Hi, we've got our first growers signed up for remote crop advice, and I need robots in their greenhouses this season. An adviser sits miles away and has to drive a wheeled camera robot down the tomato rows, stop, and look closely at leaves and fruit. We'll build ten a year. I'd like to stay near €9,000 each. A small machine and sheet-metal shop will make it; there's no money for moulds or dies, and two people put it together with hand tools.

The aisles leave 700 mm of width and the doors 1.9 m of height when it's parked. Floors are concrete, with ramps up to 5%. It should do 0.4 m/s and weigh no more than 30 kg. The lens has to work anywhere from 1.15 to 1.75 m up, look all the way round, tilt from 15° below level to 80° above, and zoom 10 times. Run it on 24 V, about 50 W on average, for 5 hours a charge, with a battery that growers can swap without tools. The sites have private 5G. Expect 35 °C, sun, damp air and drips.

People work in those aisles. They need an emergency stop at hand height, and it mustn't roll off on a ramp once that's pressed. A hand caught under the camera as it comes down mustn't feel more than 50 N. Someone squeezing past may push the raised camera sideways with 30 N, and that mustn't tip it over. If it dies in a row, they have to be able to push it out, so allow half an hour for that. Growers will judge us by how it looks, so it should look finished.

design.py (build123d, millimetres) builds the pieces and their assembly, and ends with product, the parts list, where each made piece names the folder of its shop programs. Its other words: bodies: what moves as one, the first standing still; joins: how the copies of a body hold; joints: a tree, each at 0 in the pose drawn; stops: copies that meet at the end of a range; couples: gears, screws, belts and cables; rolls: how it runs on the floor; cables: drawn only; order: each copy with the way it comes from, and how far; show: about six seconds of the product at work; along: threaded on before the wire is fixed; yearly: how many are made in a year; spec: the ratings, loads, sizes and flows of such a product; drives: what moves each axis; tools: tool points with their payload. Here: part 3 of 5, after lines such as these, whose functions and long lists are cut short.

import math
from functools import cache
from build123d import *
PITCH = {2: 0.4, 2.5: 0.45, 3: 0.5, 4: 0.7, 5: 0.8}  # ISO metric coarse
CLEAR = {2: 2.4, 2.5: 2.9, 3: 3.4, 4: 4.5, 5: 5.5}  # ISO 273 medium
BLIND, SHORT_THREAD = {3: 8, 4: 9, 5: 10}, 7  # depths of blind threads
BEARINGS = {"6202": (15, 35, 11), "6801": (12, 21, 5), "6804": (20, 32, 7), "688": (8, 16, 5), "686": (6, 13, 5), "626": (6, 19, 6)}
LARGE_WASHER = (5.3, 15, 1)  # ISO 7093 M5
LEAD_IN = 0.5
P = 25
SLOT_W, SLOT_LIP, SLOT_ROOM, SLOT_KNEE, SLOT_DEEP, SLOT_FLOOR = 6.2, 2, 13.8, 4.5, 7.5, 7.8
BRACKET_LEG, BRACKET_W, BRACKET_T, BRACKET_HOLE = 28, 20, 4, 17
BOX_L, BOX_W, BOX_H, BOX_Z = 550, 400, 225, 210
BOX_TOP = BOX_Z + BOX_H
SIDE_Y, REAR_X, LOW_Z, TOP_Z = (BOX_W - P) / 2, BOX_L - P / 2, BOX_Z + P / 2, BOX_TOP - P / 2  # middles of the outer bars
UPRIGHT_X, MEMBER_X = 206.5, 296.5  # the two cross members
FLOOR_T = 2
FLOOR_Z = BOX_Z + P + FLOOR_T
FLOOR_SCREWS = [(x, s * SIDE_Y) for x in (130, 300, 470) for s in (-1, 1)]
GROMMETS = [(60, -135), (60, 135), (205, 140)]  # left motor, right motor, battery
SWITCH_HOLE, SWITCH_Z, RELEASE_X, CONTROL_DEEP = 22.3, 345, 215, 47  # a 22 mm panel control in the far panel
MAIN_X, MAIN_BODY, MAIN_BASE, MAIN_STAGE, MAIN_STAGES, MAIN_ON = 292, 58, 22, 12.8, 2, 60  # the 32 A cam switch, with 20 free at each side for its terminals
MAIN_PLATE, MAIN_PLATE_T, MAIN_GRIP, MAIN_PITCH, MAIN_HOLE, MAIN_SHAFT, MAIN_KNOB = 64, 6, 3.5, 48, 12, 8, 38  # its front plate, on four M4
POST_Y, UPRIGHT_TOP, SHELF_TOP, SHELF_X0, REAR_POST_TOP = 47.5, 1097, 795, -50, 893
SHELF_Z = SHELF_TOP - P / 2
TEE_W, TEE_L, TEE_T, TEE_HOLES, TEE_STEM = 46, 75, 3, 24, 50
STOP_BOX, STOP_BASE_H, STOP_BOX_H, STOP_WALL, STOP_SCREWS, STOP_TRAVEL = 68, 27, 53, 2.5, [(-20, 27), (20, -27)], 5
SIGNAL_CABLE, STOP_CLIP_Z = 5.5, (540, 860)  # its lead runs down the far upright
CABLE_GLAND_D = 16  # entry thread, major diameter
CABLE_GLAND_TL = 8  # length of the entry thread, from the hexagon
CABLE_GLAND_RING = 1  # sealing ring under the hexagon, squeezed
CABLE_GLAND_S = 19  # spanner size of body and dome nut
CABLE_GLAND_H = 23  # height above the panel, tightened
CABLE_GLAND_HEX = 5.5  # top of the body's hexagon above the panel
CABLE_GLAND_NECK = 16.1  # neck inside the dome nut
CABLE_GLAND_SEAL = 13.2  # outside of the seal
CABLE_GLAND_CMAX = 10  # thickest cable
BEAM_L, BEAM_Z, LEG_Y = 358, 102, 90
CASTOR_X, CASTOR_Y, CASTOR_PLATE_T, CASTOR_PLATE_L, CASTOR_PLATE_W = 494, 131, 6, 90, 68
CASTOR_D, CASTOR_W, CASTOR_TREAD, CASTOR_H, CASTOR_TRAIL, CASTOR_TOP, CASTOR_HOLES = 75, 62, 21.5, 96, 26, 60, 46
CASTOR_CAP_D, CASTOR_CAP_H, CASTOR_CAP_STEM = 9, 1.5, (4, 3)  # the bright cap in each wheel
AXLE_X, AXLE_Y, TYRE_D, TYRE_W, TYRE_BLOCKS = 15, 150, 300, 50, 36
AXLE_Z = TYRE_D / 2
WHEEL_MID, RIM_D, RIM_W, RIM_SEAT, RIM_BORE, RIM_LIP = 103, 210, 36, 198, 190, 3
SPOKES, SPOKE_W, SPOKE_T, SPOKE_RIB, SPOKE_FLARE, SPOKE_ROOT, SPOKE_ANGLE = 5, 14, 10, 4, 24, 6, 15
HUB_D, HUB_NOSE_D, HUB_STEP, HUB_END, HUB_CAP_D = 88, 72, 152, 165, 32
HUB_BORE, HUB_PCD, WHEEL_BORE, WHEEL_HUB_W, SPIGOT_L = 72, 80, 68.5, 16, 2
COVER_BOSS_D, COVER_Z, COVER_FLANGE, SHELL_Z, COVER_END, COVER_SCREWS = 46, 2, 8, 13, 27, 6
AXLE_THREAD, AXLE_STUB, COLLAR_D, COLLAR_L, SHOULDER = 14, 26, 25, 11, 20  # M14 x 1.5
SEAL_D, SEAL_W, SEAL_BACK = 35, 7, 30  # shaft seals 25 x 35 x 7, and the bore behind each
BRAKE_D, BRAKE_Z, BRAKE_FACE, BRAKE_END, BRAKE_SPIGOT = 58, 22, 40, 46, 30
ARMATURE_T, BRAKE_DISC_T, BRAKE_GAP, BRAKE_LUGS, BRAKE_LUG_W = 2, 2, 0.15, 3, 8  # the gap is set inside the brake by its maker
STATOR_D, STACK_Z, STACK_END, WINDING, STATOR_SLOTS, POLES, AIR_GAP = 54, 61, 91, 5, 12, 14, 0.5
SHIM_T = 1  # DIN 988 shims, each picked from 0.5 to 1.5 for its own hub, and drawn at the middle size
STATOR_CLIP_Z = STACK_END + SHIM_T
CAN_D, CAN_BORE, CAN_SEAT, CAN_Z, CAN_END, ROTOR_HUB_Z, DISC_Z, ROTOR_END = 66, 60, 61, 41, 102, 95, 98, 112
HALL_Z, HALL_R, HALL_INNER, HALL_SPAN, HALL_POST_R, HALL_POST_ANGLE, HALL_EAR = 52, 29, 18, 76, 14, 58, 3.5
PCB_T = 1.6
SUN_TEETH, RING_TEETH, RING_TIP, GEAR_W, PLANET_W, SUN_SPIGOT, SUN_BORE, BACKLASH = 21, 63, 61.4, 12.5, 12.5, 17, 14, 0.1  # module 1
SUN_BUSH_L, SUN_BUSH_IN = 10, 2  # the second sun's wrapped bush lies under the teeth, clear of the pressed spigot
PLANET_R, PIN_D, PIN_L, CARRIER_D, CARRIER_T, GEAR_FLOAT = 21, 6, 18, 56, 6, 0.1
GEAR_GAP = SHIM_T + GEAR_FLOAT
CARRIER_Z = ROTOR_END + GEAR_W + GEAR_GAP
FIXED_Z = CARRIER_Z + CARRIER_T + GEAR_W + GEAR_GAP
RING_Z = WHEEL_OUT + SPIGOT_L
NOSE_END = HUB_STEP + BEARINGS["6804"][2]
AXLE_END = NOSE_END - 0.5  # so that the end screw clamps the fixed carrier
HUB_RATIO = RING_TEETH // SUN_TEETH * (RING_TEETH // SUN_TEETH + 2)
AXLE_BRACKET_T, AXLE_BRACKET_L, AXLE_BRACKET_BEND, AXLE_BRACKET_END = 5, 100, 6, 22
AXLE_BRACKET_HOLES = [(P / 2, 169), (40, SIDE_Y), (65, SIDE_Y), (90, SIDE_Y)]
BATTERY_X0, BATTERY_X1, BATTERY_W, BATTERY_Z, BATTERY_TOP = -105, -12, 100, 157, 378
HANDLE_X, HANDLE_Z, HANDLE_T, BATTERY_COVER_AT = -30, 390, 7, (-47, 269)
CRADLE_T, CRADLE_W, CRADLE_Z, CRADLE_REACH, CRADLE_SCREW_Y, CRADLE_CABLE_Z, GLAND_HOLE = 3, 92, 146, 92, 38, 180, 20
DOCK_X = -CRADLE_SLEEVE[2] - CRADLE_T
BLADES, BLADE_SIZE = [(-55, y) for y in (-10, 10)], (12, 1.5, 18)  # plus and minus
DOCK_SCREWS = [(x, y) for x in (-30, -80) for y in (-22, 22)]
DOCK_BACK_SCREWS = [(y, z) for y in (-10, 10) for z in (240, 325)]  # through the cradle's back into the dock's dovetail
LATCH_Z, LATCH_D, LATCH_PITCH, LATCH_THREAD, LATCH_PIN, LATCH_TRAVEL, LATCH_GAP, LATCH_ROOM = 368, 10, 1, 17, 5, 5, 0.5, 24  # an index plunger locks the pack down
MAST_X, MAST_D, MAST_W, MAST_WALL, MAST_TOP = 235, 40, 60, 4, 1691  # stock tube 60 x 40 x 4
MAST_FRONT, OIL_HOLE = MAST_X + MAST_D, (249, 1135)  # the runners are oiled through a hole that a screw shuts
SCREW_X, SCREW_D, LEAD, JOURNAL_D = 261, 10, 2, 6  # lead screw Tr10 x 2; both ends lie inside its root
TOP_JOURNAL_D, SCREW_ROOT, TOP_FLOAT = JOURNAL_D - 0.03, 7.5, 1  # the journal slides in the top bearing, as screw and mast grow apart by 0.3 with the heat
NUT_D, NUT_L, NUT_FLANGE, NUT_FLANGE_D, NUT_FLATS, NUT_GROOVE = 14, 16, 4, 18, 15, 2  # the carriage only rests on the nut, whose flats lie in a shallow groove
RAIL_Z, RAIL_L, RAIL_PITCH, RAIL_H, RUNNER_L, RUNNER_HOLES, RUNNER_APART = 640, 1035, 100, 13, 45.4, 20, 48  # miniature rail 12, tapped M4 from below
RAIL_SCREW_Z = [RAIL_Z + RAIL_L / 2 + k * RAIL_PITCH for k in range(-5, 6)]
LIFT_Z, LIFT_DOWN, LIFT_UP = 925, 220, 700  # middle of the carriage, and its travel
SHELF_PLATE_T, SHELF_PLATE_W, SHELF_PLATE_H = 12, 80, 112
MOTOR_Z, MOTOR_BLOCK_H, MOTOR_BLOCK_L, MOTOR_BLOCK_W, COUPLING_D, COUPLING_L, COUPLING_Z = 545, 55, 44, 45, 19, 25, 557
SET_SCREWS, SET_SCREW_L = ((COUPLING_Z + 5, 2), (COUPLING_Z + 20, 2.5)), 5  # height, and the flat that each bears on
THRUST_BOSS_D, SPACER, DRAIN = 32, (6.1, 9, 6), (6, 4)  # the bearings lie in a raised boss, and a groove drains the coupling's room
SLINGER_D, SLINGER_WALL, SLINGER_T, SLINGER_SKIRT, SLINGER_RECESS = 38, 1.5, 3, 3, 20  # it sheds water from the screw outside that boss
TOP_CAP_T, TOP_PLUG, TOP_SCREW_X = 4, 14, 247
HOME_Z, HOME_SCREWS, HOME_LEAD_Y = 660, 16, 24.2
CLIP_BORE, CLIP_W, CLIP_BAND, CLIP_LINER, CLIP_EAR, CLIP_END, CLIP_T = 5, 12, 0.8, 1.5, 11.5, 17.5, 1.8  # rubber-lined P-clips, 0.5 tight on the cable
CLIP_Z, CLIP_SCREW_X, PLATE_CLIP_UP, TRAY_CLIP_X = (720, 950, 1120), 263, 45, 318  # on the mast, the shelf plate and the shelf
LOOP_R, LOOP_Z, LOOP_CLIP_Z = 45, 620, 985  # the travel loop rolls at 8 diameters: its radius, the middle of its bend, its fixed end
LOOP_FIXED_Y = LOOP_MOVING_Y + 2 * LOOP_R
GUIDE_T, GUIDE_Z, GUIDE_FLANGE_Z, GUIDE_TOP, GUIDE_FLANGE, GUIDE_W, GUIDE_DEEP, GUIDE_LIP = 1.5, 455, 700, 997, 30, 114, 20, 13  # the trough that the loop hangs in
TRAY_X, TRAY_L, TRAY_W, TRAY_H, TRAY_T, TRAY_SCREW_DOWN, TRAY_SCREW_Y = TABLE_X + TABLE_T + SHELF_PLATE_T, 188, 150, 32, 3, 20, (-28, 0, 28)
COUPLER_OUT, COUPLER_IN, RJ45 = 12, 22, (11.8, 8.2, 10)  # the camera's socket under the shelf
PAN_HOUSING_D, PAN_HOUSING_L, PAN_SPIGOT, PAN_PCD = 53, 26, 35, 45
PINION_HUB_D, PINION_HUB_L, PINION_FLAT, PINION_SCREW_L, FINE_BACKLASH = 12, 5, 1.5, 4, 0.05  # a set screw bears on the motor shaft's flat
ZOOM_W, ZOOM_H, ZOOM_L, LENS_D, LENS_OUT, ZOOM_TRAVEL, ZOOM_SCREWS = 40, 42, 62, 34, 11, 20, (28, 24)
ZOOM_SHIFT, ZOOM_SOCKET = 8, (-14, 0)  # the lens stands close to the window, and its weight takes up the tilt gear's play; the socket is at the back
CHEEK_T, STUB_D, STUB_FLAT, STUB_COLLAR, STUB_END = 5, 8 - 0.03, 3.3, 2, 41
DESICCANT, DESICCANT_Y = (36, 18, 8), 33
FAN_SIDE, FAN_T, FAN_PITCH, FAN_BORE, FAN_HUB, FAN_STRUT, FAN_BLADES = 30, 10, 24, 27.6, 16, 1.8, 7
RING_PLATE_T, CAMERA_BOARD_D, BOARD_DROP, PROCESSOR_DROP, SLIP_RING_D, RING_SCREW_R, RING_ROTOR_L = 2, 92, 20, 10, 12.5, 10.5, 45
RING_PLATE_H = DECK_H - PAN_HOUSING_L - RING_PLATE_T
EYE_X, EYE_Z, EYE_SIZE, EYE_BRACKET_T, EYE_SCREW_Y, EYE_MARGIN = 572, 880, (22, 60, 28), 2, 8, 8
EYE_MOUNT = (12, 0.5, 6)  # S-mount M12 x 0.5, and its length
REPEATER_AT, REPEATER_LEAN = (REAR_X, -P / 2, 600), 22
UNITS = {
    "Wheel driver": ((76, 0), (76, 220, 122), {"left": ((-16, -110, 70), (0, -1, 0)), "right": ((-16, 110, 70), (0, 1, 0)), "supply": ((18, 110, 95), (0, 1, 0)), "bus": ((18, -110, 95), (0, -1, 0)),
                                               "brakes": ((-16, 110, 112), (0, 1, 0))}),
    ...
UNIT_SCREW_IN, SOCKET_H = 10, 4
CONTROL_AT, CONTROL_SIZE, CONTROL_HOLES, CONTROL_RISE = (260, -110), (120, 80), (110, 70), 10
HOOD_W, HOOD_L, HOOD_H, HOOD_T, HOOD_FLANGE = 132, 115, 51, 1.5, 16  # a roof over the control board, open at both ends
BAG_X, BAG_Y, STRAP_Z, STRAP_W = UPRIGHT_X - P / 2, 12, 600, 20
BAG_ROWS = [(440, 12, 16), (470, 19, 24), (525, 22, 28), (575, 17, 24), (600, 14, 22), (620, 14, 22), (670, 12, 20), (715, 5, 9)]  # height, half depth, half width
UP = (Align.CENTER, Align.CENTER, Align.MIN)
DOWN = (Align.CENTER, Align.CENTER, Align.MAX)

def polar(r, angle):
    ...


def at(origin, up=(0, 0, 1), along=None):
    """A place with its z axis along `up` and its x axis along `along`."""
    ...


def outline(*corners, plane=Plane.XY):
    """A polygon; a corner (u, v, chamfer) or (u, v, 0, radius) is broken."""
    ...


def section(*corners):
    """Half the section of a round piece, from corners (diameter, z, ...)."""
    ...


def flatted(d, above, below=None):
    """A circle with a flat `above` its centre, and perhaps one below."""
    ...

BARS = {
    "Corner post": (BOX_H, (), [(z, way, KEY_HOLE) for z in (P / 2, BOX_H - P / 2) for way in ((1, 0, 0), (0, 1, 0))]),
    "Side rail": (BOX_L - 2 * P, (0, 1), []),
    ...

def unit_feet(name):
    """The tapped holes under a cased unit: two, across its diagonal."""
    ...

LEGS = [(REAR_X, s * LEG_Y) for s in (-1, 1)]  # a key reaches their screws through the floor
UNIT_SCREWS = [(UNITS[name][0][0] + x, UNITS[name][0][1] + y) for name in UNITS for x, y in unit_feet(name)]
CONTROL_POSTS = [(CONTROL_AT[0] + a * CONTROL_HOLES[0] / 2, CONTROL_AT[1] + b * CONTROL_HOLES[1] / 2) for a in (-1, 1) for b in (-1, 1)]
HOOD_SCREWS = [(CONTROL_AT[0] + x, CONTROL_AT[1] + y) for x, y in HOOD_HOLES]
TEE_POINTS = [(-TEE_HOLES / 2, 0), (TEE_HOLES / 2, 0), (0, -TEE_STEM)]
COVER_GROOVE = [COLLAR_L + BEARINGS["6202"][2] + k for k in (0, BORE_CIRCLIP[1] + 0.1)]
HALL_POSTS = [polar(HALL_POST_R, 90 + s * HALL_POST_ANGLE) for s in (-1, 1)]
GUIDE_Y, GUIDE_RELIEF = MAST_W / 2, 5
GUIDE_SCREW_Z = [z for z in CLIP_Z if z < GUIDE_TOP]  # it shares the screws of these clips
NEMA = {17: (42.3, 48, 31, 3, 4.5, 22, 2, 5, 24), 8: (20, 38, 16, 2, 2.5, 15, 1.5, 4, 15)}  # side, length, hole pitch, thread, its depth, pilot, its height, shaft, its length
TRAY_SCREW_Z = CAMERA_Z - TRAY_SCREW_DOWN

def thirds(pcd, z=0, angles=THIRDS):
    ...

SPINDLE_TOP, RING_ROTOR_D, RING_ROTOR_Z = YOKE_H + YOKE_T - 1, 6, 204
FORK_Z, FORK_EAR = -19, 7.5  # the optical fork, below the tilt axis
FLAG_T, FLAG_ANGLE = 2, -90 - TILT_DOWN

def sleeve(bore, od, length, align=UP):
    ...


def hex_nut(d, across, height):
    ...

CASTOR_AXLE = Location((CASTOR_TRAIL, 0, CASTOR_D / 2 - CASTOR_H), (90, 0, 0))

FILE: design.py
def make_castor_hood():
    gap = CASTOR_W - 2 * CASTOR_TREAD
    with BuildPart() as hood:
        with BuildSketch(CASTOR_AXLE):
            Circle(CASTOR_D / 2 + 3)
            Rectangle(3 * CASTOR_D, 3 * CASTOR_D, rotation=35, align=(Align.CENTER, Align.MAX), mode=Mode.SUBTRACT)
        extrude(amount=CASTOR_W / 2 - 0.5, both=True)
        fillet(hood.edges().filter_by(GeomType.CIRCLE), 1.5)
        with Locations((0, 0, -9.2)):
            Cylinder(gap / 2 + 1.5, CASTOR_D / 2, align=DOWN)
        with Locations(CASTOR_AXLE):
            Cylinder(0.3 * CASTOR_D, gap)
            with Locations(*[(0, 0, s * (CASTOR_W + gap) / 4) for s in (-1, 1)]):
                Cylinder(CASTOR_D / 2 + 1, CASTOR_TREAD, mode=Mode.SUBTRACT)
            Cylinder(3, CASTOR_W - 8)
        Hole(5.1, 43)
    return hood.part


def make_castor_wheel():
    inner, outer = CASTOR_W / 2 - CASTOR_TREAD + 0.3, CASTOR_W / 2
    with BuildPart() as wheel:
        revolve(section((6.2, inner), (CASTOR_D, inner, 0, 2.5), (CASTOR_D, outer, 0, 2.5), (54, outer), (54, outer - 1.5), (18, outer - 1.5), (18, outer), (0, outer), (0, outer - 3.9), (6.2, outer - 3.9)), Axis.Z)
        with Locations((0, 0, outer)):
            Hole(CASTOR_CAP_STEM[0] / 2, CASTOR_CAP_STEM[1])
    return wheel.part


def make_castor_cap():
    (d, deep), face = CASTOR_CAP_STEM, CASTOR_W / 2
    with BuildPart() as cap:
        revolve(section((0, face - deep), (d, face - deep), (d, face), (CASTOR_CAP_D, face), (CASTOR_CAP_D, face + CASTOR_CAP_H, 0, 1.2), (0, face + CASTOR_CAP_H)), Axis.Z)
    return cap.part


def stepper(size):
    side, length, pitch, thread, deep, pilot, pilot_h, shaft, _ = NEMA[size]
    with BuildPart() as motor:
        Box(side, side, length, align=DOWN)
        chamfer(motor.edges().filter_by(Axis.Z), round(side / 10))
        Cylinder(pilot / 2, pilot_h, align=UP)
        with GridLocations(pitch, pitch, 2, 2):
            Hole(thread / 2, deep)
        with Locations((0, 0, pilot_h)):
            Hole(shaft / 2 + 0.1, pilot_h + 15.2)
    return motor.part


def stepper_shaft(size):
    shaft, length = NEMA[size][7:]
    with BuildPart() as part:
        revolve(section((0, -15), (shaft, -15), (shaft, length, 0.3), (0, length)), Axis.Z)
        if size == 17:
            with Locations((SET_SCREWS[0][1] + 1, 0, length)):
                Box(2, shaft, 15, align=DOWN, mode=Mode.SUBTRACT)
        else:
            with Locations((0, PINION_FLAT + 1, length)):
                Box(shaft, 2, 12.5, align=DOWN, mode=Mode.SUBTRACT)
    return part.part


def rail_section(play):
    half = [(6 + play, -play), (6 + play, 3.6), (5 + play, 4.6), (5 + play, 5.4), (6 + play, 6.4), (6 + play, 8 + play)]
    return outline(*half, *[(-u, v) for u, v in half[::-1]], plane=Plane.YZ)


def make_rail():
    with BuildPart() as rail:
        extrude(rail_section(0), RAIL_L / 2, both=True)
        with Locations(*[(z - RAIL_Z - RAIL_L / 2, 0, 0) for z in RAIL_SCREW_Z]):
            Hole(4 / 2)
    return rail.part


def make_runner():
    with BuildPart() as runner:
        with Locations((0, 0, 3)):
            Box(32.4, 27, RAIL_H - 3, align=UP)
            Box(RUNNER_L, 26, RAIL_H - 3.5, align=UP)
        extrude(rail_section(0.05), RUNNER_L, both=True, mode=Mode.SUBTRACT)
        with Locations((0, 0, RAIL_H)), GridLocations(RUNNER_HOLES, RUNNER_HOLES, 2, 2):
            Hole(3 / 2, 3.5)
    return runner.part


SCREW_Z0, SCREW_Z1 = MOTOR_Z + MOTOR_BLOCK_H, MAST_TOP - TOP_PLUG  # its bearings, at the foot and at the top


def make_lead_screw():
    # the Tr10 x 2 thread is drawn plain
    d, foot, shoulder, top = JOURNAL_D, MOTOR_Z + NEMA[17][8] + 1 - SCREW_Z0, SPACER[2] + SLINGER_T, SCREW_Z1 - SCREW_Z0
    with BuildPart() as part:
        revolve(section((0, foot), (d, foot, 0.5), (d, shoulder), (SCREW_D, shoulder), (SCREW_D, top - 2, 0.5), (SCREW_ROOT, top - 2), (SCREW_ROOT, top - TOP_FLOAT),
                        (TOP_JOURNAL_D, top - TOP_FLOAT), (TOP_JOURNAL_D, top + 6, 0.5), (0, top + 6)), Axis.Z)
        with Locations((SET_SCREWS[1][1] + 1, 0, foot)):
            Box(2, d, 11, align=UP, mode=Mode.SUBTRACT)
    return part.part


def make_lead_nut():
    """Its flange is small enough to turn inside the mast."""
    with BuildPart() as nut:
        extrude(flatted(NUT_FLANGE_D, NUT_FLATS / 2, NUT_FLATS / 2), -NUT_FLANGE)
        Cylinder(NUT_D / 2, NUT_L, align=UP)
        chamfer(nut.edges().group_by(Axis.Z)[-1], 2 * LEAD_IN)
        Hole(SCREW_D / 2 + 0.05)
    return nut.part


def make_coupling():
    meet = MOTOR_Z + NEMA[17][8] + 0.5 - COUPLING_Z
    with BuildPart() as coupling:
        revolve(section((NEMA[17][7], 0), (COUPLING_D, 0, 0.5), (COUPLING_D, COUPLING_L, 0.5), (JOURNAL_D, COUPLING_L), (JOURNAL_D, meet), (NEMA[17][7], meet)), Axis.Z)
        with Locations(*[(0, 0, z) for z in (10.5, 12.5, 14.5)]):  # its flexing beams
            add(sleeve(COUPLING_D - 5, COUPLING_D + 1, 0.6), mode=Mode.SUBTRACT)
        with Locations(*[at((0, 0, z - COUPLING_Z), (-1, 0, 0)) for z, _ in SET_SCREWS]):
            Hole(4 / 2, COUPLING_D)
    return coupling.part


def make_home_switch():
    with BuildPart() as switch:
        Box(12, 28, 11, align=DOWN)
        with GridLocations(0, HOME_SCREWS, 1, 2):
            Hole(3 / 2, 6)
    return switch.part


def make_slip_ring():
    with BuildPart() as body:
        with BuildSketch():
            SlotOverall(27, 16)
            with PolarLocations(RING_SCREW_R, 2):
                Circle(CLEAR[2] / 2, mode=Mode.SUBTRACT)
        extrude(amount=-2)
        Cylinder(SLIP_RING_D / 2, RING_ROTOR_Z - RING_PLATE_H - 2, align=UP)
        with Locations((0, 0, 6)):
            Cylinder(RING_ROTOR_D / 2 + 0.1, RING_ROTOR_Z - RING_PLATE_H, align=UP, mode=Mode.SUBTRACT)
    return body.part


def make_network_coupler():
    """A socket at each end; z points out of the panel."""
    with BuildPart() as coupler:
        revolve(section((0, -COUPLER_IN), (22, -COUPLER_IN, 0.8), (22, 0), (29, 0), (29, COUPLER_OUT, 1), (0, COUPLER_OUT)), Axis.Z)
        with Locations((0, 0, COUPLER_OUT), at((0, 0, -COUPLER_IN), (0, 0, -1), (1, 0, 0))):
            Box(*RJ45, align=DOWN, mode=Mode.SUBTRACT)
    return coupler.part


def make_desiccant():
    with BuildPart() as sachet:
        Box(*DESICCANT, align=UP)
        fillet(sachet.edges(), 2)
    return sachet.part


def make_fan():
    """The frame; air leaves past its struts, at z = 0."""
    with BuildPart() as frame:
        with BuildSketch():
            RectangleRounded(FAN_SIDE, FAN_SIDE, 2.5)
            Circle(FAN_BORE / 2, mode=Mode.SUBTRACT)
            with GridLocations(FAN_PITCH, FAN_PITCH, 2, 2):
                Circle(3.2 / 2, mode=Mode.SUBTRACT)
        extrude(amount=FAN_T)
        with BuildSketch():
            Circle(FAN_HUB / 2)
            with PolarLocations(FAN_BORE / 4, 3, -90):
                Rectangle(FAN_BORE / 2 + 1, 3.4)
        extrude(amount=FAN_STRUT)
    return frame.part


def make_fan_rotor():
    # its blades are drawn flat
    low, high = FAN_STRUT + 0.4, FAN_T - 0.5
    with BuildPart() as rotor:
        with Locations((0, 0, (low + high) / 2)):
            with PolarLocations(FAN_BORE / 2 - 3.5, FAN_BLADES):
                Box(8, 8, 0.7, rotation=(40, 0, 0))
            Cylinder(FAN_HUB / 2, high - low)
            Cylinder(FAN_BORE / 2 - 0.5, high - low, mode=Mode.INTERSECT)
    return rotor.part

def make_processor_board():
    with BuildPart() as board:
        Cylinder(30, PCB_T, align=UP)
        with Locations(*thirds(PAN_PCD)):
            Hole(3.2 / 2)
        Box(16, 14, 13, align=DOWN)  # RJ45 socket
        with Locations((0, 0, -13)):
            Box(*RJ45[:2], 4, align=UP, mode=Mode.SUBTRACT)
        with Locations((0, 14, PCB_T), (12, -8, PCB_T)):
            Box(12, 12, 2, align=UP)
    return board.part


def make_zoom_block():
    with BuildPart() as block:
        Box(ZOOM_W, ZOOM_L, ZOOM_H)
        chamfer(block.edges().filter_by(Axis.Y), 2)
        with Locations(at((0, ZOOM_L / 2, 0), (0, 1, 0))):
            Cylinder(LENS_D / 2, LENS_OUT, align=UP)
            with Locations((0, 0, LENS_OUT)):
                Hole(LENS_D / 2 - 2, 3)
                Hole(9, LENS_OUT + 16)
            with Locations((0, 0, -15)):
                Hole(12.05, ZOOM_TRAVEL + 8)  # the zoom group's barrel
        with Locations(*[at((a * ZOOM_SCREWS[0] / 2, b * ZOOM_SCREWS[1] / 2, -ZOOM_H / 2), (0, 0, -1)) for a in (-1, 1) for b in (-1, 1)]):
            Hole(2 / 2, 4)
        with Locations(at((ZOOM_SOCKET[0], -ZOOM_L / 2, ZOOM_SOCKET[1]), (0, -1, 0), (0, 0, 1))):  # keyed socket
            Box(14, 5, 3, align=UP)
            Box(12, 3, 3, align=UP, mode=Mode.SUBTRACT)
    return block.part


def make_tilt_fork():
    """Slotted optical switch; z stands out from the yoke's arm, y points to the tilt axis."""
    with BuildPart() as fork:
        Box(6, 10, 7, align=UP)
        with Locations((0, 2, STUB_COLLAR - 0.6)):
            Box(8, 7, FLAG_T + 1.2, align=UP, mode=Mode.SUBTRACT)
        with Locations((0, -FORK_EAR, 0)):
            Box(6, 7, 2, align=UP)
            Hole(2.4 / 2)
    return fork.part


def make_tapping_screw():
    with BuildPart() as part:
        revolve(section((0, -6.5), (0.4, -6.5), (2.2, -4.7), (2.2, 0), (4.2, 0), (4.2, 1.8, 0.7), (0, 1.8)), Axis.Z)
    return part.part


def cased_unit(name):
    """A bought unit in its case, with keyed sockets and two tapped holes in its base."""
    _, (length, width, height), sockets = UNITS[name]
    with BuildPart() as case:
        Box(length, width, height, align=UP)
        fillet(case.edges().filter_by(Axis.Z) + case.edges().group_by(Axis.Z)[-1], 3)
        if name == "Wheel driver":  # display, and cooling ribs
            with Locations((2, -32, height)):
                Box(40, 56, 3, align=UP)
            with Locations((0, 55, height)), GridLocations(10, 0, 6, 1):
                Box(3, 80, 5, align=UP)
        if name == "Router":  # aerial
            with Locations((6, width / 2 - 12, height)):
                Cone(5, 3, 46, align=UP)
        if name in ("Router", "Converter"):  # vents
            with Locations((0, -width / 2, height - 50)), GridLocations(7, 0, int(length // 7) - 2, 1):
                Box(2.5, 4, 50, mode=Mode.SUBTRACT)
        for place, facing in sockets.values():
            with Locations(at(place, facing, (0, 1, 0) if facing[0] else (1, 0, 0))):
                Box(16, 12, SOCKET_H, align=UP)
                Box(12, 8, SOCKET_H, align=UP, mode=Mode.SUBTRACT)
                with Locations((0, 4, 0)):
                    Box(4, 2, SOCKET_H, align=UP, mode=Mode.SUBTRACT)
        with Locations(*[at((x, y, 0), (0, 0, -1)) for x, y in unit_feet(name)]):
            Hole(4 / 2, 8)
    return case.part


def control_body(deep):
    """The fixed part of a 22 mm panel control, with its contact block."""
    with BuildPart() as body:
        revolve(section((0, -13), (22, -13), (22, 0), (29.5, 0), (29.5, 11, 0, 1.2), (18.2, 11), (18.2, 5), (0, 5)), Axis.Z)
        with Locations((0, 0, -13)):
            Box(15, 15, deep - 13, align=DOWN)
        with Locations((11, 0, 0)):
            Box(3, 3, 1.8, align=DOWN)  # its key
    return body.part


def stop_box(height):
    """One half of the stop button's box, open at the top."""
    with BuildPart() as half:
        with BuildSketch():
            RectangleRounded(STOP_BOX, STOP_BOX, 5)
        extrude(amount=height)
        with BuildSketch(Plane.XY.offset(STOP_WALL)):
            RectangleRounded(STOP_BOX - 2 * STOP_WALL, STOP_BOX - 2 * STOP_WALL, 3)
        extrude(amount=height, mode=Mode.SUBTRACT)
    return half.part


STOP_ENTRY = at((0, -STOP_BOX / 2, STOP_BASE_H / 2), (0, -1, 0), (1, 0, 0))


def make_stop_box():
    with BuildPart() as base:
        add(stop_box(STOP_BASE_H))
        with Locations(STOP_ENTRY):
            Cylinder(CABLE_GLAND_D / 2 + 2, CABLE_GLAND_TL, align=DOWN)
            Hole(CABLE_GLAND_D / 2, CABLE_GLAND_TL)
        with Locations(*STOP_SCREWS):
            Hole(CLEAR[4] / 2)
    return base.part


def make_stop_button():
    """The box's lid with the button's collar and contacts; its face is z = 0."""
    with BuildPart() as lid:
        add(stop_box(STOP_BOX_H - STOP_BASE_H), rotation=(180, 0, 0))
        fillet(lid.edges().group_by(Axis.Z)[-1], 2)
        with GridLocations(STOP_BOX - 13, STOP_BOX - 13, 2, 2):  # its sunk screws
            Hole(3, 1.5)
        add(control_body(CONTROL_DEEP))
    return lid.part


def cable_gland_helper(s, z, h):
    with BuildPart() as hexagon:
        with Locations((0, 0, z)):
            Cylinder(0.578 * s, h, align=(Align.CENTER, Align.CENTER, Align.MIN))
        chamfer(hexagon.faces().sort_by(Axis.Z)[-1].edges(), 0.05 * s)
        with BuildSketch(Plane.XY.offset(z)):
            RegularPolygon(s / 2, 6, major_radius=False)
        extrude(amount=h, mode=Mode.INTERSECT)
    return hexagon.part


def make_cable_gland_body():
    r, top, end = CABLE_GLAND_D / 2, 0.66 * CABLE_GLAND_H, CABLE_GLAND_RING - CABLE_GLAND_TL
    with BuildPart() as body:
        add(cable_gland_helper(CABLE_GLAND_S, CABLE_GLAND_RING, CABLE_GLAND_HEX - CABLE_GLAND_RING))
        with BuildSketch(Plane.XZ):  # entry thread below, neck for the dome nut above
            Polygon((0, end), (r - 0.7, end), (r, end + 0.7), (r, CABLE_GLAND_RING + 0.5), (CABLE_GLAND_NECK / 2, CABLE_GLAND_RING + 0.5), (CABLE_GLAND_NECK / 2, top), (0, top), align=None)
        revolve(axis=Axis.Z)
        with BuildSketch(Plane.XZ):  # cable bore, and the pocket of the seal
            Polygon((0, -CABLE_GLAND_TL - 1), (CABLE_GLAND_CMAX / 2 + 0.4, -CABLE_GLAND_TL - 1), (CABLE_GLAND_CMAX / 2 + 0.4, CABLE_GLAND_HEX), (CABLE_GLAND_SEAL / 2, CABLE_GLAND_HEX), (CABLE_GLAND_SEAL / 2, top + 1), (0, top + 1), align=None)
        revolve(axis=Axis.Z, mode=Mode.SUBTRACT)
    return body.part


def make_cable_gland_seal():
    with BuildPart() as seal:
        with BuildSketch(Plane.XZ):
            Polygon((CABLE_GLAND_CMAX / 2, CABLE_GLAND_HEX), (CABLE_GLAND_SEAL / 2 - 0.05, CABLE_GLAND_HEX), (CABLE_GLAND_SEAL / 2 - 0.05, 0.7 * CABLE_GLAND_H), (CABLE_GLAND_CMAX / 2 + 0.6, 0.93 * CABLE_GLAND_H), (CABLE_GLAND_CMAX / 2, 0.93 * CABLE_GLAND_H), align=None)
        revolve(axis=Axis.Z)
        with BuildSketch():  # the sealing ring under the hexagon
            Circle(CABLE_GLAND_S / 2)
            Circle(CABLE_GLAND_D / 2 + 0.1, mode=Mode.SUBTRACT)
        extrude(amount=CABLE_GLAND_RING)
    return seal.part


def make_cable_gland_dome_nut():
    low, mouth = CABLE_GLAND_HEX + 1, CABLE_GLAND_CMAX / 2 + 0.7
    with BuildPart() as nut:
        add(cable_gland_helper(CABLE_GLAND_S, low, 0.64 * CABLE_GLAND_H - low))
        with BuildSketch(Plane.XZ):  # the rounded dome
            with BuildLine():
                Polyline((0, low), (0.48 * CABLE_GLAND_S, low), (0.48 * CABLE_GLAND_S, 0.7 * CABLE_GLAND_H))
                RadiusArc((0.48 * CABLE_GLAND_S, 0.7 * CABLE_GLAND_H), (mouth + 0.5, CABLE_GLAND_H), -0.42 * CABLE_GLAND_S)
                Polyline((mouth + 0.5, CABLE_GLAND_H), (0, CABLE_GLAND_H), (0, low))
            make_face()
        revolve(axis=Axis.Z)
        with BuildSketch(Plane.XZ):  # thread, then the cone that squeezes the seal
            Polygon((0, low - 1), (CABLE_GLAND_NECK / 2 + 0.05, low - 1), (CABLE_GLAND_NECK / 2 + 0.05, 0.67 * CABLE_GLAND_H), (CABLE_GLAND_SEAL / 2, 0.7 * CABLE_GLAND_H + 0.1), (mouth, 0.93 * CABLE_GLAND_H), (mouth, CABLE_GLAND_H + 1), (0, CABLE_GLAND_H + 1), align=None)
        revolve(axis=Axis.Z, mode=Mode.SUBTRACT)
    return nut.part


def make_stop_head():
    with BuildPart() as head:
        revolve(section((0, 10), (18, 10), (18, 20), (40, 20, 0, 1.5), (40, 39, 0, 9), (0, 39)), Axis.Z)
    return head.part


def make_release_switch_knob():
    with BuildPart() as knob:
        revolve(section((0, 5.1), (18, 5.1), (18, 11.2), (28, 11.2), (28, 15), (0, 15)), Axis.Z)
        with BuildSketch(Plane.XY.offset(15)):
            SlotOverall(27, 9)
        extrude(amount=14)
    return knob.part


MAIN_WELL, MAIN_TERMINAL = 4.5, (9, 3)  # each terminal screw lies in a well in the body's side
MAIN_TERMINALS = [at((a * (MAIN_BODY / 2 - MAIN_WELL), b * MAIN_BODY / 4, -MAIN_BASE - (k + 0.5) * MAIN_STAGE), (a, 0, 0), (0, 1, 0)) for k in range(MAIN_STAGES) for a in (-1, 1) for b in (-1, 1)]


def make_main_switch():
    """The cam switch's body, from the back of its panel."""
    with BuildPart() as body:
        with BuildSketch():
            RectangleRounded(MAIN_BODY, MAIN_BODY, 4)
        extrude(amount=-MAIN_BASE - MAIN_STAGES * MAIN_STAGE - 2)
        with Locations(*MAIN_TERMINALS):
            Box(MAIN_BODY / 5, MAIN_STAGE - 2.6, MAIN_WELL, align=UP, mode=Mode.SUBTRACT)
            Cylinder(MAIN_TERMINAL[0] / 2, MAIN_TERMINAL[1], align=UP)
        Hole(MAIN_SHAFT / 2, 6.5)
        with GridLocations(MAIN_PITCH, MAIN_PITCH, 2, 2):
            Hole(4 / 2, 12)
    return body.part


def make_main_switch_plate():
    with BuildPart() as plate:
        with BuildSketch():
            RectangleRounded(MAIN_PLATE, MAIN_PLATE, 3)
        extrude(amount=MAIN_PLATE_T)
        fillet(plate.edges().group_by(Axis.Z)[-1], 1)
        with Locations((0, 0, MAIN_PLATE_T)):
            CounterBoreHole(MAIN_SHAFT / 2 + 1, MAIN_KNOB / 2 + 0.5, 1.5)
            with GridLocations(MAIN_PITCH, MAIN_PITCH, 2, 2):
                CounterBoreHole(4.2 / 2, 8.2 / 2, MAIN_PLATE_T - MAIN_GRIP)
        Cylinder(MAIN_HOLE / 2 + 1.5, 2, align=UP, mode=Mode.SUBTRACT)  # for the collar that keeps the knob in
    return plate.part


def make_main_switch_knob():
    shaft, disc = MAIN_SHAFT - 0.2, MAIN_PLATE_T - 1.3
    with BuildPart() as knob:
        revolve(section((0, -7), (shaft, -7), (shaft, 0.2), (MAIN_HOLE + 2, 0.2), (MAIN_HOLE + 2, 1.8), (shaft, 1.8), (shaft, disc), (MAIN_KNOB, disc), (MAIN_KNOB, MAIN_PLATE_T + 3), (0, MAIN_PLATE_T + 3)), Axis.Z)
        with BuildSketch(Plane.XY.offset(MAIN_PLATE_T + 3)):
            SlotOverall(44, 10, rotation=90)
        extrude(amount=23, taper=3)
    return knob.part


DOCK_W, DOCK_TOP = 60, 340


def dovetail(play):
    return outline((BATTERY_X1 + 1, -15 - play), (BATTERY_X1 - 6 - play, -20 - play), (BATTERY_X1 - 6 - play, 20 + play), (BATTERY_X1 + 1, 15 + play))


def make_battery_dock():
    low = CRADLE_Z + CRADLE_T
    with BuildPart() as dock:
        extrude(outline((DOCK_X, low, 3), (DOCK_X, DOCK_TOP), (BATTERY_X1 + 0.3, DOCK_TOP), (BATTERY_X1 + 0.3, BATTERY_Z), (-CRADLE_REACH, BATTERY_Z), (-CRADLE_REACH, low), plane=Plane.XZ), DOCK_W / 2, both=True)
        extrude(Pos(0, 0, BATTERY_Z) * dovetail(0), DOCK_TOP - BATTERY_Z, dir=(0, 0, 1))
        with Locations(at((DOCK_X, 0, CRADLE_CABLE_Z), (1, 0, 0))):
            Cylinder(8, 12, align=UP)  # cable gland
        with Locations(*[at((x, y, low), (0, 0, -1)) for x, y in DOCK_SCREWS]):
            Hole(4 / 2, SHORT_THREAD)
        with Locations(*[at((DOCK_X, y, z), (1, 0, 0)) for y, z in DOCK_BACK_SCREWS]):
            Hole(4 / 2, BLIND[4])
        with Locations(*[(x, y, BATTERY_Z - 6) for x, y in BLADES]):
            Box(*BLADE_SIZE, align=UP, mode=Mode.SUBTRACT)
    return dock.part


def make_dock_blade():
    with BuildPart() as blade:
        Box(*BLADE_SIZE, align=UP)
        chamfer(blade.edges().filter_by(Axis.X).group_by(Axis.Z)[-1], LEAD_IN)
    return blade.part


def make_battery():
    length, middle = BATTERY_X1 - BATTERY_X0, (BATTERY_X0 + BATTERY_X1) / 2
    with BuildPart() as pack:
        with BuildSketch(Plane.XY.offset(BATTERY_Z)):
            with Locations((middle, 0)):
                RectangleRounded(length, BATTERY_W, 10)
        extrude(amount=BATTERY_TOP - BATTERY_Z)
        fillet(pack.edges().group_by(Axis.Z)[0], 6)
        with BuildSketch(Plane.XY.offset(BATTERY_TOP)):  # lid
            with Locations((middle - 2, 0)):
                RectangleRounded(length + 4, BATTERY_W + 4, 10)
        extrude(amount=-42)
        with Locations(Location((HANDLE_X, 0, HANDLE_Z), (90, 0, 0))):  # the handle's pivot
            Cylinder(16, BATTERY_W - 2 * HANDLE_T - 1)
            Cylinder(7, BATTERY_W + 1)
        with Locations((HANDLE_X, 0, BATTERY_TOP)):
            Box(36, BATTERY_W + 6, 5, align=DOWN, mode=Mode.SUBTRACT)
            Box(36, BATTERY_W - 2 * HANDLE_T - 1, 5, align=DOWN)
        extrude(dovetail(0.2), DOCK_TOP + 1, dir=(0, 0, 1), mode=Mode.SUBTRACT)
        with Locations(at((BATTERY_X1, 0, LATCH_Z), (1, 0, 0))):
            Hole(LATCH_PIN / 2 + 0.5, LATCH_TRAVEL + 1)  # its locking hole
        with Locations(*[(x, y, BATTERY_Z - 5) for x, y in BLADES]):
            Box(*BLADE_SIZE, align=UP, mode=Mode.SUBTRACT)
    return pack.part


def make_battery_handle():
    tip = BATTERY_X0 - 6
    with BuildPart() as handle:
        with BuildSketch(Plane.XZ):
            with Locations((HANDLE_X, HANDLE_Z)):
                Circle(16)
                Rectangle(HANDLE_X - tip, 22, align=(Align.MAX, Align.CENTER))
                Circle(7.1, mode=Mode.SUBTRACT)
        extrude(amount=BATTERY_W / 2, both=True)
        with Locations((tip + 12, 0, HANDLE_Z)):
            Box(BATTERY_W + 20, BATTERY_W - 2 * HANDLE_T, 40, align=(Align.MIN, Align.CENTER, Align.CENTER), mode=Mode.SUBTRACT)
        with Locations(Location((tip - 5, 0, HANDLE_Z + 10), (0, -50, 0))):  # finger grip
            Box(56, 36, 12)
    return handle.part


def make_latch_body():
    with BuildPart() as body:
        revolve(section((0, -LATCH_THREAD), (LATCH_D, -LATCH_THREAD, 0.6), (LATCH_D, 0), (0, 0)), Axis.Z)
        add(hex_nut(LATCH_PIN, 13, 6))
        Hole(LATCH_PIN / 2 + 0.03)
    return body.part


def make_latch_pin():
    """Drawn back and turned, it stays back."""
    tip, low = -LATCH_THREAD - LATCH_TRAVEL, 6.3
    with BuildPart() as pin:
        revolve(section((0, tip), (LATCH_PIN, tip, 0.4), (LATCH_PIN, low), (13, low), (13, low + 7, 0, 4), (21, low + 12, 0, 2), (21, low + 20, 0, 5), (0, low + 20)), Axis.Z)
    return pin.part


def make_battery_cover():
    with BuildPart() as cover:
        with BuildSketch():
            RectangleRounded(50, 96, 5)
        extrude(amount=1.5)
    return cover.part


def make_driving_camera():
    depth, width, height = EYE_SIZE
    with BuildPart() as case:
        with Locations((depth / 2, 0, 0)):
            Box(depth, width, height)
        fillet(case.edges().filter_by(Axis.X), 4)
        with Locations(*[at((0, s * EYE_SCREW_Y, 0), (-1, 0, 0)) for s in (-1, 1)]):
            Hole(3 / 2, 6)
        with Locations(at((depth, 0, 0), (1, 0, 0))):
            Hole(EYE_MOUNT[0] / 2, EYE_MOUNT[2] + 1)
    return case.part


def make_driving_lens():
    with BuildPart() as lens:
        revolve(section((0, -EYE_MOUNT[2]), (EYE_MOUNT[0], -EYE_MOUNT[2]), (EYE_MOUNT[0], 7), (18, 7), (18, 17, 1), (12, 17), (12, 15.5), (0, 15.5)), Axis.Z)
    return lens.part


def make_repeater():
    """The in-line unit of the driving camera's lead; an ear at the origin, the case along +y."""
    with BuildPart() as case:
        with BuildSketch():
            with Locations((16, 16)):
                RectangleRounded(34, 52, 14)
            with Locations((16, 48)):
                Rectangle(22, 40)
            with Locations((18, 74)):
                RectangleRounded(28, 32, 11)
        extrude(amount=20)
        fillet(case.edges().group_by(Axis.Z)[-1], 4)
        Cylinder(9, BRACKET_T, align=UP)
        with Locations((0, 0, 20)):
            CounterBoreHole(CLEAR[5] / 2, 6, 20 - BRACKET_T)
    return case.part


def make_cable_bag():
    """Its back lies on x = 0."""
    # a hank of spare cable in a sleeve, drawn as one lump without its ends
    with BuildPart() as bag:
        for z, depth, width in BAG_ROWS:
            with BuildSketch(Plane.XY.offset(z)):
                with Locations((-depth - 0.5, 0)):
                    Ellipse(depth, width)
        loft()
    return bag.part


def make_strap():
    """Hook-and-loop band round the bag and the far upright."""
    _, depth, width = BAG_ROWS[4]
    y0, y1 = POST_Y - BAG_Y - P / 2, POST_Y - BAG_Y + P / 2
    loop = [(P, y0), (P, y1), (0, y1)] + [(-depth - 0.5 + u * (depth + 0.4), v * (width + 0.4)) for u, v in (polar(1, a) for a in range(135, 346, 15))]
    with BuildPart() as strap:
        extrude(offset(outline(*loop), 1.2, mode=Mode.PRIVATE), STRAP_W, dir=(0, 0, 1))
        extrude(outline(*loop), STRAP_W, dir=(0, 0, 1), mode=Mode.SUBTRACT)
    return strap.part


def set_screw(d, length):
    with BuildPart() as part:
        revolve(section((0, -length), (d, -length, PITCH[d]), (d, 0), (0, 0)), Axis.Z)
        with BuildSketch():
            RegularPolygon(d / 4, 6, major_radius=False)
        extrude(amount=-d / 2, mode=Mode.SUBTRACT)
    return part.part


def make_dowel_pin():
    with BuildPart() as pin:
        revolve(section((0, 0), (PIN_D, 0, 0.6), (PIN_D, PIN_L, 0.6), (0, PIN_L)), Axis.Z)
    return pin.part


# ---- Where each copy stands, what it moves with, and how it is put in
# Screws in metal and plain nuts go in with medium threadlocker, and the gears and the lead screw are greased.
# The screws of the acrylic panels take none, as it cracks acrylic: they have a nylon patch, and 1 N m puts 7 MPa under their large washers.
X, Y, Z = Vector(1, 0, 0), Vector(0, 1, 0), Vector(0, 0, 1)
SIDES = {"left": -1, "right": 1}
COPIES, PLACE, BODIES, JOINS, JOINTS, COUPLES, DRIVES = {}, {}, {"frame": []}, [], [], [], []
SCREW_KINDS = {"Cap": "ISO4762", "Button": "ISO7380", "Black cap": "ISO4762", "Countersunk": "ISO10642", "Black countersunk": "ISO10642"}


def xyz(vector):
    return [round(v, 4) + 0.0 for v in Vector(vector)]


def put(piece, *places, body="frame"):
    """Adds copies of a piece, and gives their names."""
    known = COPIES.setdefault(piece, [])
    names = [f"{piece}-{len(known) + n + 1}" for n in range(len(places))]
    known += names
    PLACE.update(zip(names, places))
    BODIES.setdefault(body, []).extend(names)
    return names


def fit(names, way=None, travel=20, aside=None):
    """Steps that bring copies in from `way`, or each along its own z axis; in a tight place."""
    ways = {}
    for name in names:
        ways.setdefault(tuple(xyz(way or Plane(PLACE[name]).z_dir)), []).append(name)
    if aside:
        return [{"put": together, "path": [xyz(Vector(way) * travel), xyz(aside)]} for way, together in ways.items()]
    return [{"put": together, "from": list(way), "travel": travel} for way, together in ways.items()]


def drive_in(kind, d, length, *places, body="frame", aside=None):
    return fit(put(f"{kind} screw M{d}x{length}", *places, body=body), travel=length + (14 if aside else 2), aside=aside)


def group(name, steps, way, travel):
    """Built aside, and brought in as one."""
    return [{"group": name, "steps": steps}, {"put": ["@" + name], "from": xyz(way), "travel": travel}]


def join(names, others, how):
    JOINS.extend([a, b, how] for a in names for b in others)


def joint(name, kind, on, place, axis, **more):
    JOINTS.append({"name": name, "type": kind, "on": on, "moves": name, "at": xyz(place.position), "axis": xyz(axis), **more})


def bearing(size, place, shaft, housing, bodies, held_by="press"):
    """Both rings of a ball bearing, each fast on its seat; with no `shaft`, the inner ring floats."""
    inner, outer = [put(f"Bearing {size} {ring}", place, body=body) for ring, body in zip(("inner", "outer"), bodies)]
    join(inner, shaft, held_by)
    join(outer, housing, held_by)
    return inner + outer


def on_profile(steps, seats, length=10, aside=None):
    """Hammer nuts turn into their slots, the steps follow, and button screws draw tight. A seat is (point, out of the slot, along it, grip)."""
    nuts = put("Slot nut", *[at(Vector(p) - out * SLOT_LIP, out, along) for p, out, along, _ in seats])
    turned = [{**fit([nut], travel=6, aside=aside)[0], "turn": {"at": xyz(p), "axis": xyz(out), "angle": -90}} for nut, (p, out, _, _) in zip(nuts, seats)]
    return turned + steps + drive_in("Button", 5, length, *[at(Vector(p) + out * grip, out) for p, out, _, grip in seats], aside=aside)


def braced(corner, a, b, aside=None):
    """A corner bracket with its legs along a and b."""
    seats = [(Vector(corner) + u * BRACKET_HOLE, v, u, BRACKET_T) for u, v in ((a, b), (b, a))]
    return on_profile(fit(put("Corner bracket", at(corner, b, a)), (a + b).normalized(), 10), seats, aside=aside)


def capped(bar_names, *places):
    caps = put("End cap", *places)
    join(caps, bar_names, "press")
    return fit(caps, travel=10)


def rail_between_posts(piece, start, way):
    """The heads of the screws in its ends slide into the posts' slots, and are turned through the posts."""
    rail = put(piece, at(start, way, Z))
    ends = [at(Vector(start) - way * SLOT_LIP, -way), at(Vector(start) + way * (BARS[piece][0] + SLOT_LIP), way)]
    steps = fit(rail) + drive_in("Button", 5, 12, *ends)
    if piece == "Post rail":  # a screw from below draws the rear post down
        steps += fit(put("Rear post", Pos(REAR_X, 0, BOX_TOP))) + drive_in("Cap", 5, 30, at((REAR_X, 0, BOX_TOP - P + SLOT_DEEP), -Z))
    return group(rail[0], steps, Z if start[2] == TOP_Z else -Z, P + 5)


def ring_of_rails(z, rear):
    rails = [("Side rail", (P, s * SIDE_Y, z), X) for s in (-1, 1)] + [(piece, (x, P - BOX_W / 2, z), Y) for piece, x in (("Cross rail", P / 2), (rear, REAR_X))]
    steps = [step for rail in rails for step in rail_between_posts(*rail)]
    # The legs and the rear post would twist the rear rails on their one screw at each end; brackets hold them
    return steps + [step for s in (-1, 1) for step in braced((BOX_L - P, s * (BOX_W / 2 - P), z), -X, Y * -s, Z * 40)]


def build_electrics():
    steps = fit(put("Grommet", *[Pos(x, y, FLOOR_Z) for x, y in GROMMETS]), travel=8)
    steps += fit([put(name, Pos(*UNITS[name][0], FLOOR_Z))[0] for name in UNITS], travel=BOX_H)
    steps += drive_in("Button", 4, 8, *[at((x, y, FLOOR_Z - FLOOR_T), -Z) for x, y in UNIT_SCREWS])
    steps += fit(put("Standoff 10", *[Pos(x, y, FLOOR_Z) for x, y in CONTROL_POSTS]))
    steps += fit(put("Nut M3", *[at((x, y, FLOOR_Z - FLOOR_T), -Z) for x, y in CONTROL_POSTS]))
    steps += fit(put("Control board", Pos(*CONTROL_AT, FLOOR_Z + CONTROL_RISE)), travel=BOX_H)
    steps += drive_in("Cap", 3, 6, *[Pos(x, y, FLOOR_Z + CONTROL_RISE + PCB_T) for x, y in CONTROL_POSTS])
    steps += fit(put("Board hood", Pos(*CONTROL_AT, FLOOR_Z)), travel=BOX_H) + drive_in("Cap", 3, 8, *[Pos(x, y, FLOOR_Z + HOOD_T) for x, y in HOOD_SCREWS])
    return steps + fit(put("Nut M3", *[at((x, y, FLOOR_Z - FLOOR_T), -Z) for x, y in HOOD_SCREWS]))


def build_legs():
    # A sunk screw in each end of a leg is drawn to 3 kN; two brackets stand at its top, and one inside its foot
    faces, top = [(Vector(x, y + s * P / 2), Y * s) for x, y in LEGS for s in (-1, 1)], Z * (BEAM_Z + P)
    inner = [(face + top, out) for face, out in faces if abs(face.Y) < LEG_Y]
    steps = fit(put("Leg", *[Pos(x, y, BEAM_Z + P) for x, y in LEGS]), -Z) + drive_in("Cap", 5, 30, *[Pos(x, y, BOX_Z + P - SLOT_DEEP) for x, y in LEGS])
    steps += [step for face, out in faces for step in braced(face + Z * BOX_Z, out, -Z)]
    beam = put("Castor beam", at((REAR_X, -BEAM_L / 2, BEAM_Z + P / 2), Y, Z))
    feet = on_profile(fit(put("Corner bracket", *[at(corner, Z, out) for corner, out in inner])), [(corner + out * BRACKET_HOLE, Z, out, BRACKET_T) for corner, out in inner])
    raised = group("castor beam", fit(beam) + feet, -Z, 40) + drive_in("Cap", 5, 30, *[at((x, y, BEAM_Z + SLOT_DEEP), -Z) for x, y in LEGS])
    steps += on_profile(raised, [(corner + Z * BRACKET_HOLE, out, Z, BRACKET_T) for corner, out in inner], aside=X * 40)
    return steps + capped(beam, *[at((REAR_X, s * BEAM_L / 2, BEAM_Z + P / 2), Y * s, X) for s in (-1, 1)])


def build_box():
    steps = fit(put("Corner post", *[Pos(x, s * SIDE_Y, BOX_Z) for x in (P / 2, REAR_X) for s in (-1, 1)])) + ring_of_rails(LOW_Z, "Leg rail") + build_legs()
    steps += on_profile(fit(put("Floor", Pos(0, 0, FLOOR_Z - FLOOR_T)), travel=BOX_H), [((x, y, FLOOR_Z - FLOOR_T), Z, X, FLOOR_T) for x, y in FLOOR_SCREWS], 8)
    steps += build_electrics() + ring_of_rails(TOP_Z, "Post rail")
    for x, faces in ((UPRIGHT_X, (-1, 1)), (MEMBER_X, (1,))):
        steps += fit(put("Cross rail", at((x, P - BOX_W / 2, TOP_Z), Y, Z)), Z, P + 5)
        steps += [step for f in faces for s in (-1, 1) for step in braced((x + f * P / 2, s * (BOX_W / 2 - P), TOP_Z), X * f, Y * -s, Z * 40)]
    return steps


def build_castor(side):
    s, swivel = SIDES[side], f"{side} castor"
    top = Pos(CASTOR_X, s * CASTOR_Y, CASTOR_H)
    trailing = top * Rot(0, 0, 180)
    parts = put("Castor mount", trailing) + put("Castor hood", trailing, body=swivel)
    joint(swivel, "hinge", "frame", top, Z)
    for n in (1, 2):
        wheel, cap = [put(piece, trailing * CASTOR_AXLE * Rot(180 * n, 0, 0), body=f"{swivel} wheel {n}") for piece in ("Castor wheel", "Castor cap")]
        join(cap, wheel, "press")
        parts += wheel + cap
        joint(f"{swivel} wheel {n}", "hinge", swivel, trailing * CASTOR_AXLE, Y)
    bolts = [top * place for place in GridLocations(CASTOR_HOLES, CASTOR_HOLES, 2, 2)]
    steps = fit(put("Castor plate", top)) + fit(parts, -Z) + drive_in("Cap", 5, 16, *[b * Pos(0, 0, CASTOR_PLATE_T) for b in bolts]) + fit(put("Lock nut M5", *[b * at((0, 0, -2), -Z, X) for b in bolts]), travel=8)
    return on_profile(group(swivel, steps, -Z, 20), [((REAR_X, s * CASTOR_Y + k * CASTOR_HOLES / 2, BEAM_Z), -Z, Y, CASTOR_PLATE_T) for k in (-1, 1)], 12)


def hub_place(side):
    return at((AXLE_X, SIDES[side] * AXLE_Y, AXLE_Z), Y * SIDES[side], X * -SIDES[side])

def build_hub(side):
    hub, out = hub_place(side), Y * SIDES[side]
    wheel, rotor, carrier = f"{side} wheel", f"{side} rotor", f"{side} carrier"
    spun = hub * Rot(0, 0, SPOKE_ANGLE)
    up = lambda z: hub * Pos(0, 0, z)
    three = lambda z: [up(z) * place for place in PolarLocations(PLANET_R, 3)]
    axle = put("Axle", hub)

    cover, seal, circlip_35 = [put(piece, place, body=wheel) for piece, place in (("Side cover", spun), ("Shaft seal", up(COVER_Z)), ("Bore circlip 35", up(COVER_GROOVE[0])))]
    join(seal, cover, "press")  # the seals are sold oversize, and drawn as fitted
    join(circlip_35, cover, "snap")
    steps = fit(axle) + group(f"{side} cover", fit(cover) + fit(seal, -out) + fit(bearing("6202", up(COLLAR_L), axle, cover, ("frame", wheel))) + fit(circlip_35), out, AXLE_END)
    brake = put("Brake coil", hub) + put("Brake armature", up(BRAKE_FACE)) + put("Brake disc", up(BRAKE_FACE + ARMATURE_T + BRAKE_GAP / 2), body=rotor)
    steps += fit(brake, travel=AXLE_END)
    stator = put("Stator", hub)
    wound = fit(stator + put("Windings", hub)) + fit(put("Hall board", up(HALL_Z)), -out) + drive_in("Cap", 2.5, 6, *[hub * at((x, y, HALL_Z), -Z) for x, y in HALL_POSTS])
    circlip_15 = put("Circlip 15", up(STATOR_CLIP_Z) * Rot(0, 0, 180))
    join(circlip_15, axle, "snap")
    # Bearing, brake and stator are pushed home, the gap to the groove is gauged, and a shim is picked that leaves under 0.1.
    steps += group(f"{side} stator", wound, out, AXLE_END) + fit(put("Stator shim", up(STACK_END)), travel=AXLE_END - STACK_END) + fit(circlip_15, travel=AXLE_END - STACK_END)

    disc, can, magnets, sun = [put(piece, place, body=rotor) for piece, place in (("Rotor disc", hub), ("Rotor can", hub), ("Magnets", hub), ("Sun gear", up(ROTOR_END)))]
    join(sun, disc, "press")
    join(can, disc, "glue")
    join(magnets, can, "glue")
    rotor_steps = fit(disc) + fit(sun)
    for z in (ROTOR_HUB_Z + BEARINGS["6801"][2], ROTOR_HUB_Z):
        rotor_steps += fit(bearing("6801", up(z), axle, disc, ("frame", rotor)), -out)
    steps += group(rotor, rotor_steps + fit(can, -out) + fit(magnets, -out, 60), out, AXLE_END)
    steps += fit(put("Motor shell", spun, body=wheel), travel=AXLE_END) + drive_in("Black cap", 4, 12, *[spun * p * at((0, 0, COVER_FLANGE), -Z) for p in PolarLocations(HUB_PCD / 2, COVER_SCREWS)], body=wheel)

    rim, tyre = [put(piece, spun * Pos(0, 0, WHEEL_MID), body=wheel) for piece in ("Wheel", "Tyre")]
    grease_seal = put("Shaft seal", up(ROTOR_END - LEAD_IN - SEAL_W), body=wheel)
    join(tyre + grease_seal, rim, "press")  # the tyre is stretched over the lips and grips by its own tension; drawn as fitted
    steps += group(f"{side} rim", fit(rim) + fit(tyre, travel=TYRE_W) + fit(grease_seal), out, 90)

    disk, second_sun, bush = [put(piece, up(z), body=carrier) for piece, z in (("Planet carrier", CARRIER_Z), ("Sun gear", CARRIER_Z + CARRIER_T), ("Sun bush", CARRIER_Z + CARRIER_T + SUN_BUSH_IN))]
    fixed = put("Fixed carrier", up(FIXED_Z))
    pins = put("Planet pin", *three(CARRIER_Z + CARRIER_T - PIN_L), body=carrier)
    fixed_pins = put("Planet pin", *three(FIXED_Z + CARRIER_T - PIN_L))
    join(pins + second_sun, disk, "press")
    join(bush, second_sun, "press")
    join(fixed_pins, fixed, "press")
    planets = [put("Planet gear", place, body=f"{side} planet {n + 1}")[0] for n, place in enumerate(three(ROTOR_END + GEAR_GAP / 2) + three(CARRIER_Z + CARRIER_T + GEAR_GAP / 2))]
    # A shim on the end of each sun takes the pull of the magnets. The float is gauged on two thin trial shims, and a pair is picked that leaves 0.1 to 0.3 with the end screw tight.
    shims = [fit(put("Shim", up(z - (GEAR_GAP + SHIM_T) / 2)), travel=40) for z in (CARRIER_Z, FIXED_Z)]
    steps += shims[0] + group(carrier, fit(disk) + fit(second_sun) + fit(bush) + fit(pins) + fit(planets[:3], -out), out, 60)
    steps += shims[1] + group(f"{side} fixed carrier", fit(fixed) + fit(fixed_pins) + fit(planets[3:], -out), out, 40)
    steps += fit(put("Large washer M5", up(NOSE_END))) + drive_in("Button", 5, 10, up(NOSE_END + LARGE_WASHER[2]))

    housing, ring, cap = [put(piece, place, body=wheel) for piece, place in (("Gear housing", spun), ("Ring gear", up(RING_Z)), ("Hub cap", up(HUB_END)))]
    join(ring + cap, housing, "press")
    steps += group(f"{side} gear housing", fit(housing) + fit(bearing("6804", up(HUB_STEP), fixed, housing, ("frame", wheel)), -out, 55) + fit(ring, -out, 40), out, 60)
    steps += drive_in("Black cap", 4, 65, *[spun * p * Pos(0, 0, HUB_STEP) for p in PolarLocations(HUB_PCD / 2, SPOKES)], body=wheel) + fit(cap)

    # The ring turns the outer planets on their fixed pins; the inner planets ride on the carrier, which bears the second sun.
    stage = RING_TEETH // SUN_TEETH
    for body in (wheel, carrier, rotor):
        joint(body, "hinge", "frame", up(WHEEL_MID), Y)
    for n, planet in enumerate(planets):
        joint(f"{side} planet {n + 1}", "hinge", carrier if n < 3 else "frame", PLACE[planet], Y)
        COUPLES.append({"follows": f"{side} planet {n + 1}", "drive": wheel, "between": [planet, *ring], **({"ratio": stage * (stage + 1), "planet": True} if n < 3 else {"ratio": stage})})
    COUPLES.append({"follows": carrier, "drive": f"{side} planet 4", "ratio": -1, "between": [*second_sun, planets[3]]})
    COUPLES.append({"follows": rotor, "drive": f"{side} planet 1", "ratio": -HUB_RATIO / (stage * (stage + 1)), "planet": True, "between": [*sun, planets[0]]})
    # The castors would lift at 10 N m a wheel, so the driver's current limit holds the torque to 8, and the brakes give 7.5.
    DRIVES.append({"joint": wheel, "by": stator + magnets, "rated": 8, "peak": 8, "speed": 190, "brake": True})  # 0.5 m/s

    seats = [((x, SIDES[side] * y, BOX_Z), -Z, X if y == SIDE_Y else Y, AXLE_BRACKET_T) for x, y in AXLE_BRACKET_HOLES]
    nut = [step for piece, z in (("Axle washer", 0), ("Axle nut", 2.5)) for step in fit(put(piece, hub * at((0, 0, -AXLE_BRACKET_T - z), -Z, X)), travel=AXLE_STUB)]
    potting = put("Potting", up(-AXLE_STUB))
    join(potting, axle, "glue")
    steps += [{"put": potting, "in_place": "poured"}]  # the hub's three spigot joints get liquid gasket too
    return on_profile(fit(put(f"{side.title()} axle bracket", Pos(hub.position)), -Z), seats) + group(f"{side} hub", steps, out, 60) + nut


def foot_brackets(x, y):
    return [step for s in (-1, 1) for step in braced((x, y + s * P / 2, BOX_TOP), Y * s, Z)]


def standing(piece, x, y):
    """A post on a cross rail, between two brackets."""
    post = put(piece, Pos(x, y, BOX_TOP))
    return post, fit(post) + foot_brackets(x, y)


def build_shelf_side(y):
    upright, steps = standing("Upright", UPRIGHT_X, y)
    rail = put("Shelf rail", at((SHELF_X0, y, SHELF_Z), X, Z))
    steps += standing("Front post", P / 2, y)[1] + fit(rail, Z)
    steps += [step for s in (-1, 1) for step in braced((P / 2 + s * P / 2, y, SHELF_TOP - P), X * s, -Z, Y * 2 * y)]
    for x, along in ((P / 2, X), (UPRIGHT_X, -Z)):
        place = at((x, y - P / 2, SHELF_Z), -Y, along)
        steps += on_profile(fit(put("Joining plate", place)), [((place * Pos(u, v)).position, -Y, Plane(place).y_dir if v else along, TEE_T) for u, v in TEE_POINTS])
    return steps + capped(rail, at((SHELF_X0, y, SHELF_Z), -X, Z)) + capped(upright, Pos(UPRIGHT_X, y, UPRIGHT_TOP))


REPEATER = at(REPEATER_AT, -Y, X) * Rot(0, 0, -REPEATER_LEAN)


def build_rear_post():
    steps = foot_brackets(REAR_X, 0)
    eye = fit(put("Eye bracket", Pos(REAR_X, 0, REAR_POST_TOP))) + fit(put("Driving camera", Pos(EYE_X, 0, EYE_Z)) + put("Driving lens", at((EYE_X + EYE_SIZE[0], 0, EYE_Z), X)), X)
    eye += drive_in("Cap", 3, 6, *[at((EYE_X - EYE_BRACKET_T, s * EYE_SCREW_Y, EYE_Z), -X) for s in (-1, 1)])
    steps += group("driving camera", eye, Z, 30) + drive_in("Button", 5, 10, Pos(REAR_X, 0, REAR_POST_TOP + EYE_BRACKET_T))
    return steps + on_profile(fit(put("Repeater", REPEATER)), [(REPEATER_AT, -Y, Z, BRACKET_T)])


def facing_rear(x, y, z):
    return at((x, y, z), X, Y)


def clipped(*places, body="frame", way=None):
    """P-clips; a place lies under the cable, with its x axis toward the screw."""
    return fit(put("Cable clip", *places, body=body) + put("Cable clip liner", *places, body=body), way, 25)


def clip_screws(length, *places, body="frame"):
    return drive_in("Button", 5, length, *[place * Pos(CLIP_EAR, 0, CLIP_T) for place in places], body=body)


MAST_CLIPS = [at((CLIP_SCREW_X - CLIP_EAR, GUIDE_Y + GUIDE_T * (z in GUIDE_SCREW_Z), z), Y, X) for z in CLIP_Z]
GUIDE_CLIP = at((MAST_FRONT, LOOP_FIXED_Y, LOOP_CLIP_Z), X, -Y)
PLATE_CLIP = at((TRAY_X - SHELF_PLATE_T / 2 - CLIP_EAR, SHELF_PLATE_W / 2, LIFT_Z + PLATE_CLIP_UP), Y, X)
TRAY_CLIP = at((TRAY_CLIP_X, TRAY_W / 2, TRAY_SCREW_Z), Y, X)
STOP_CLIPS = [at((UPRIGHT_X + P / 2, POST_Y - CLIP_EAR, z), X, Y) for z in STOP_CLIP_Z]
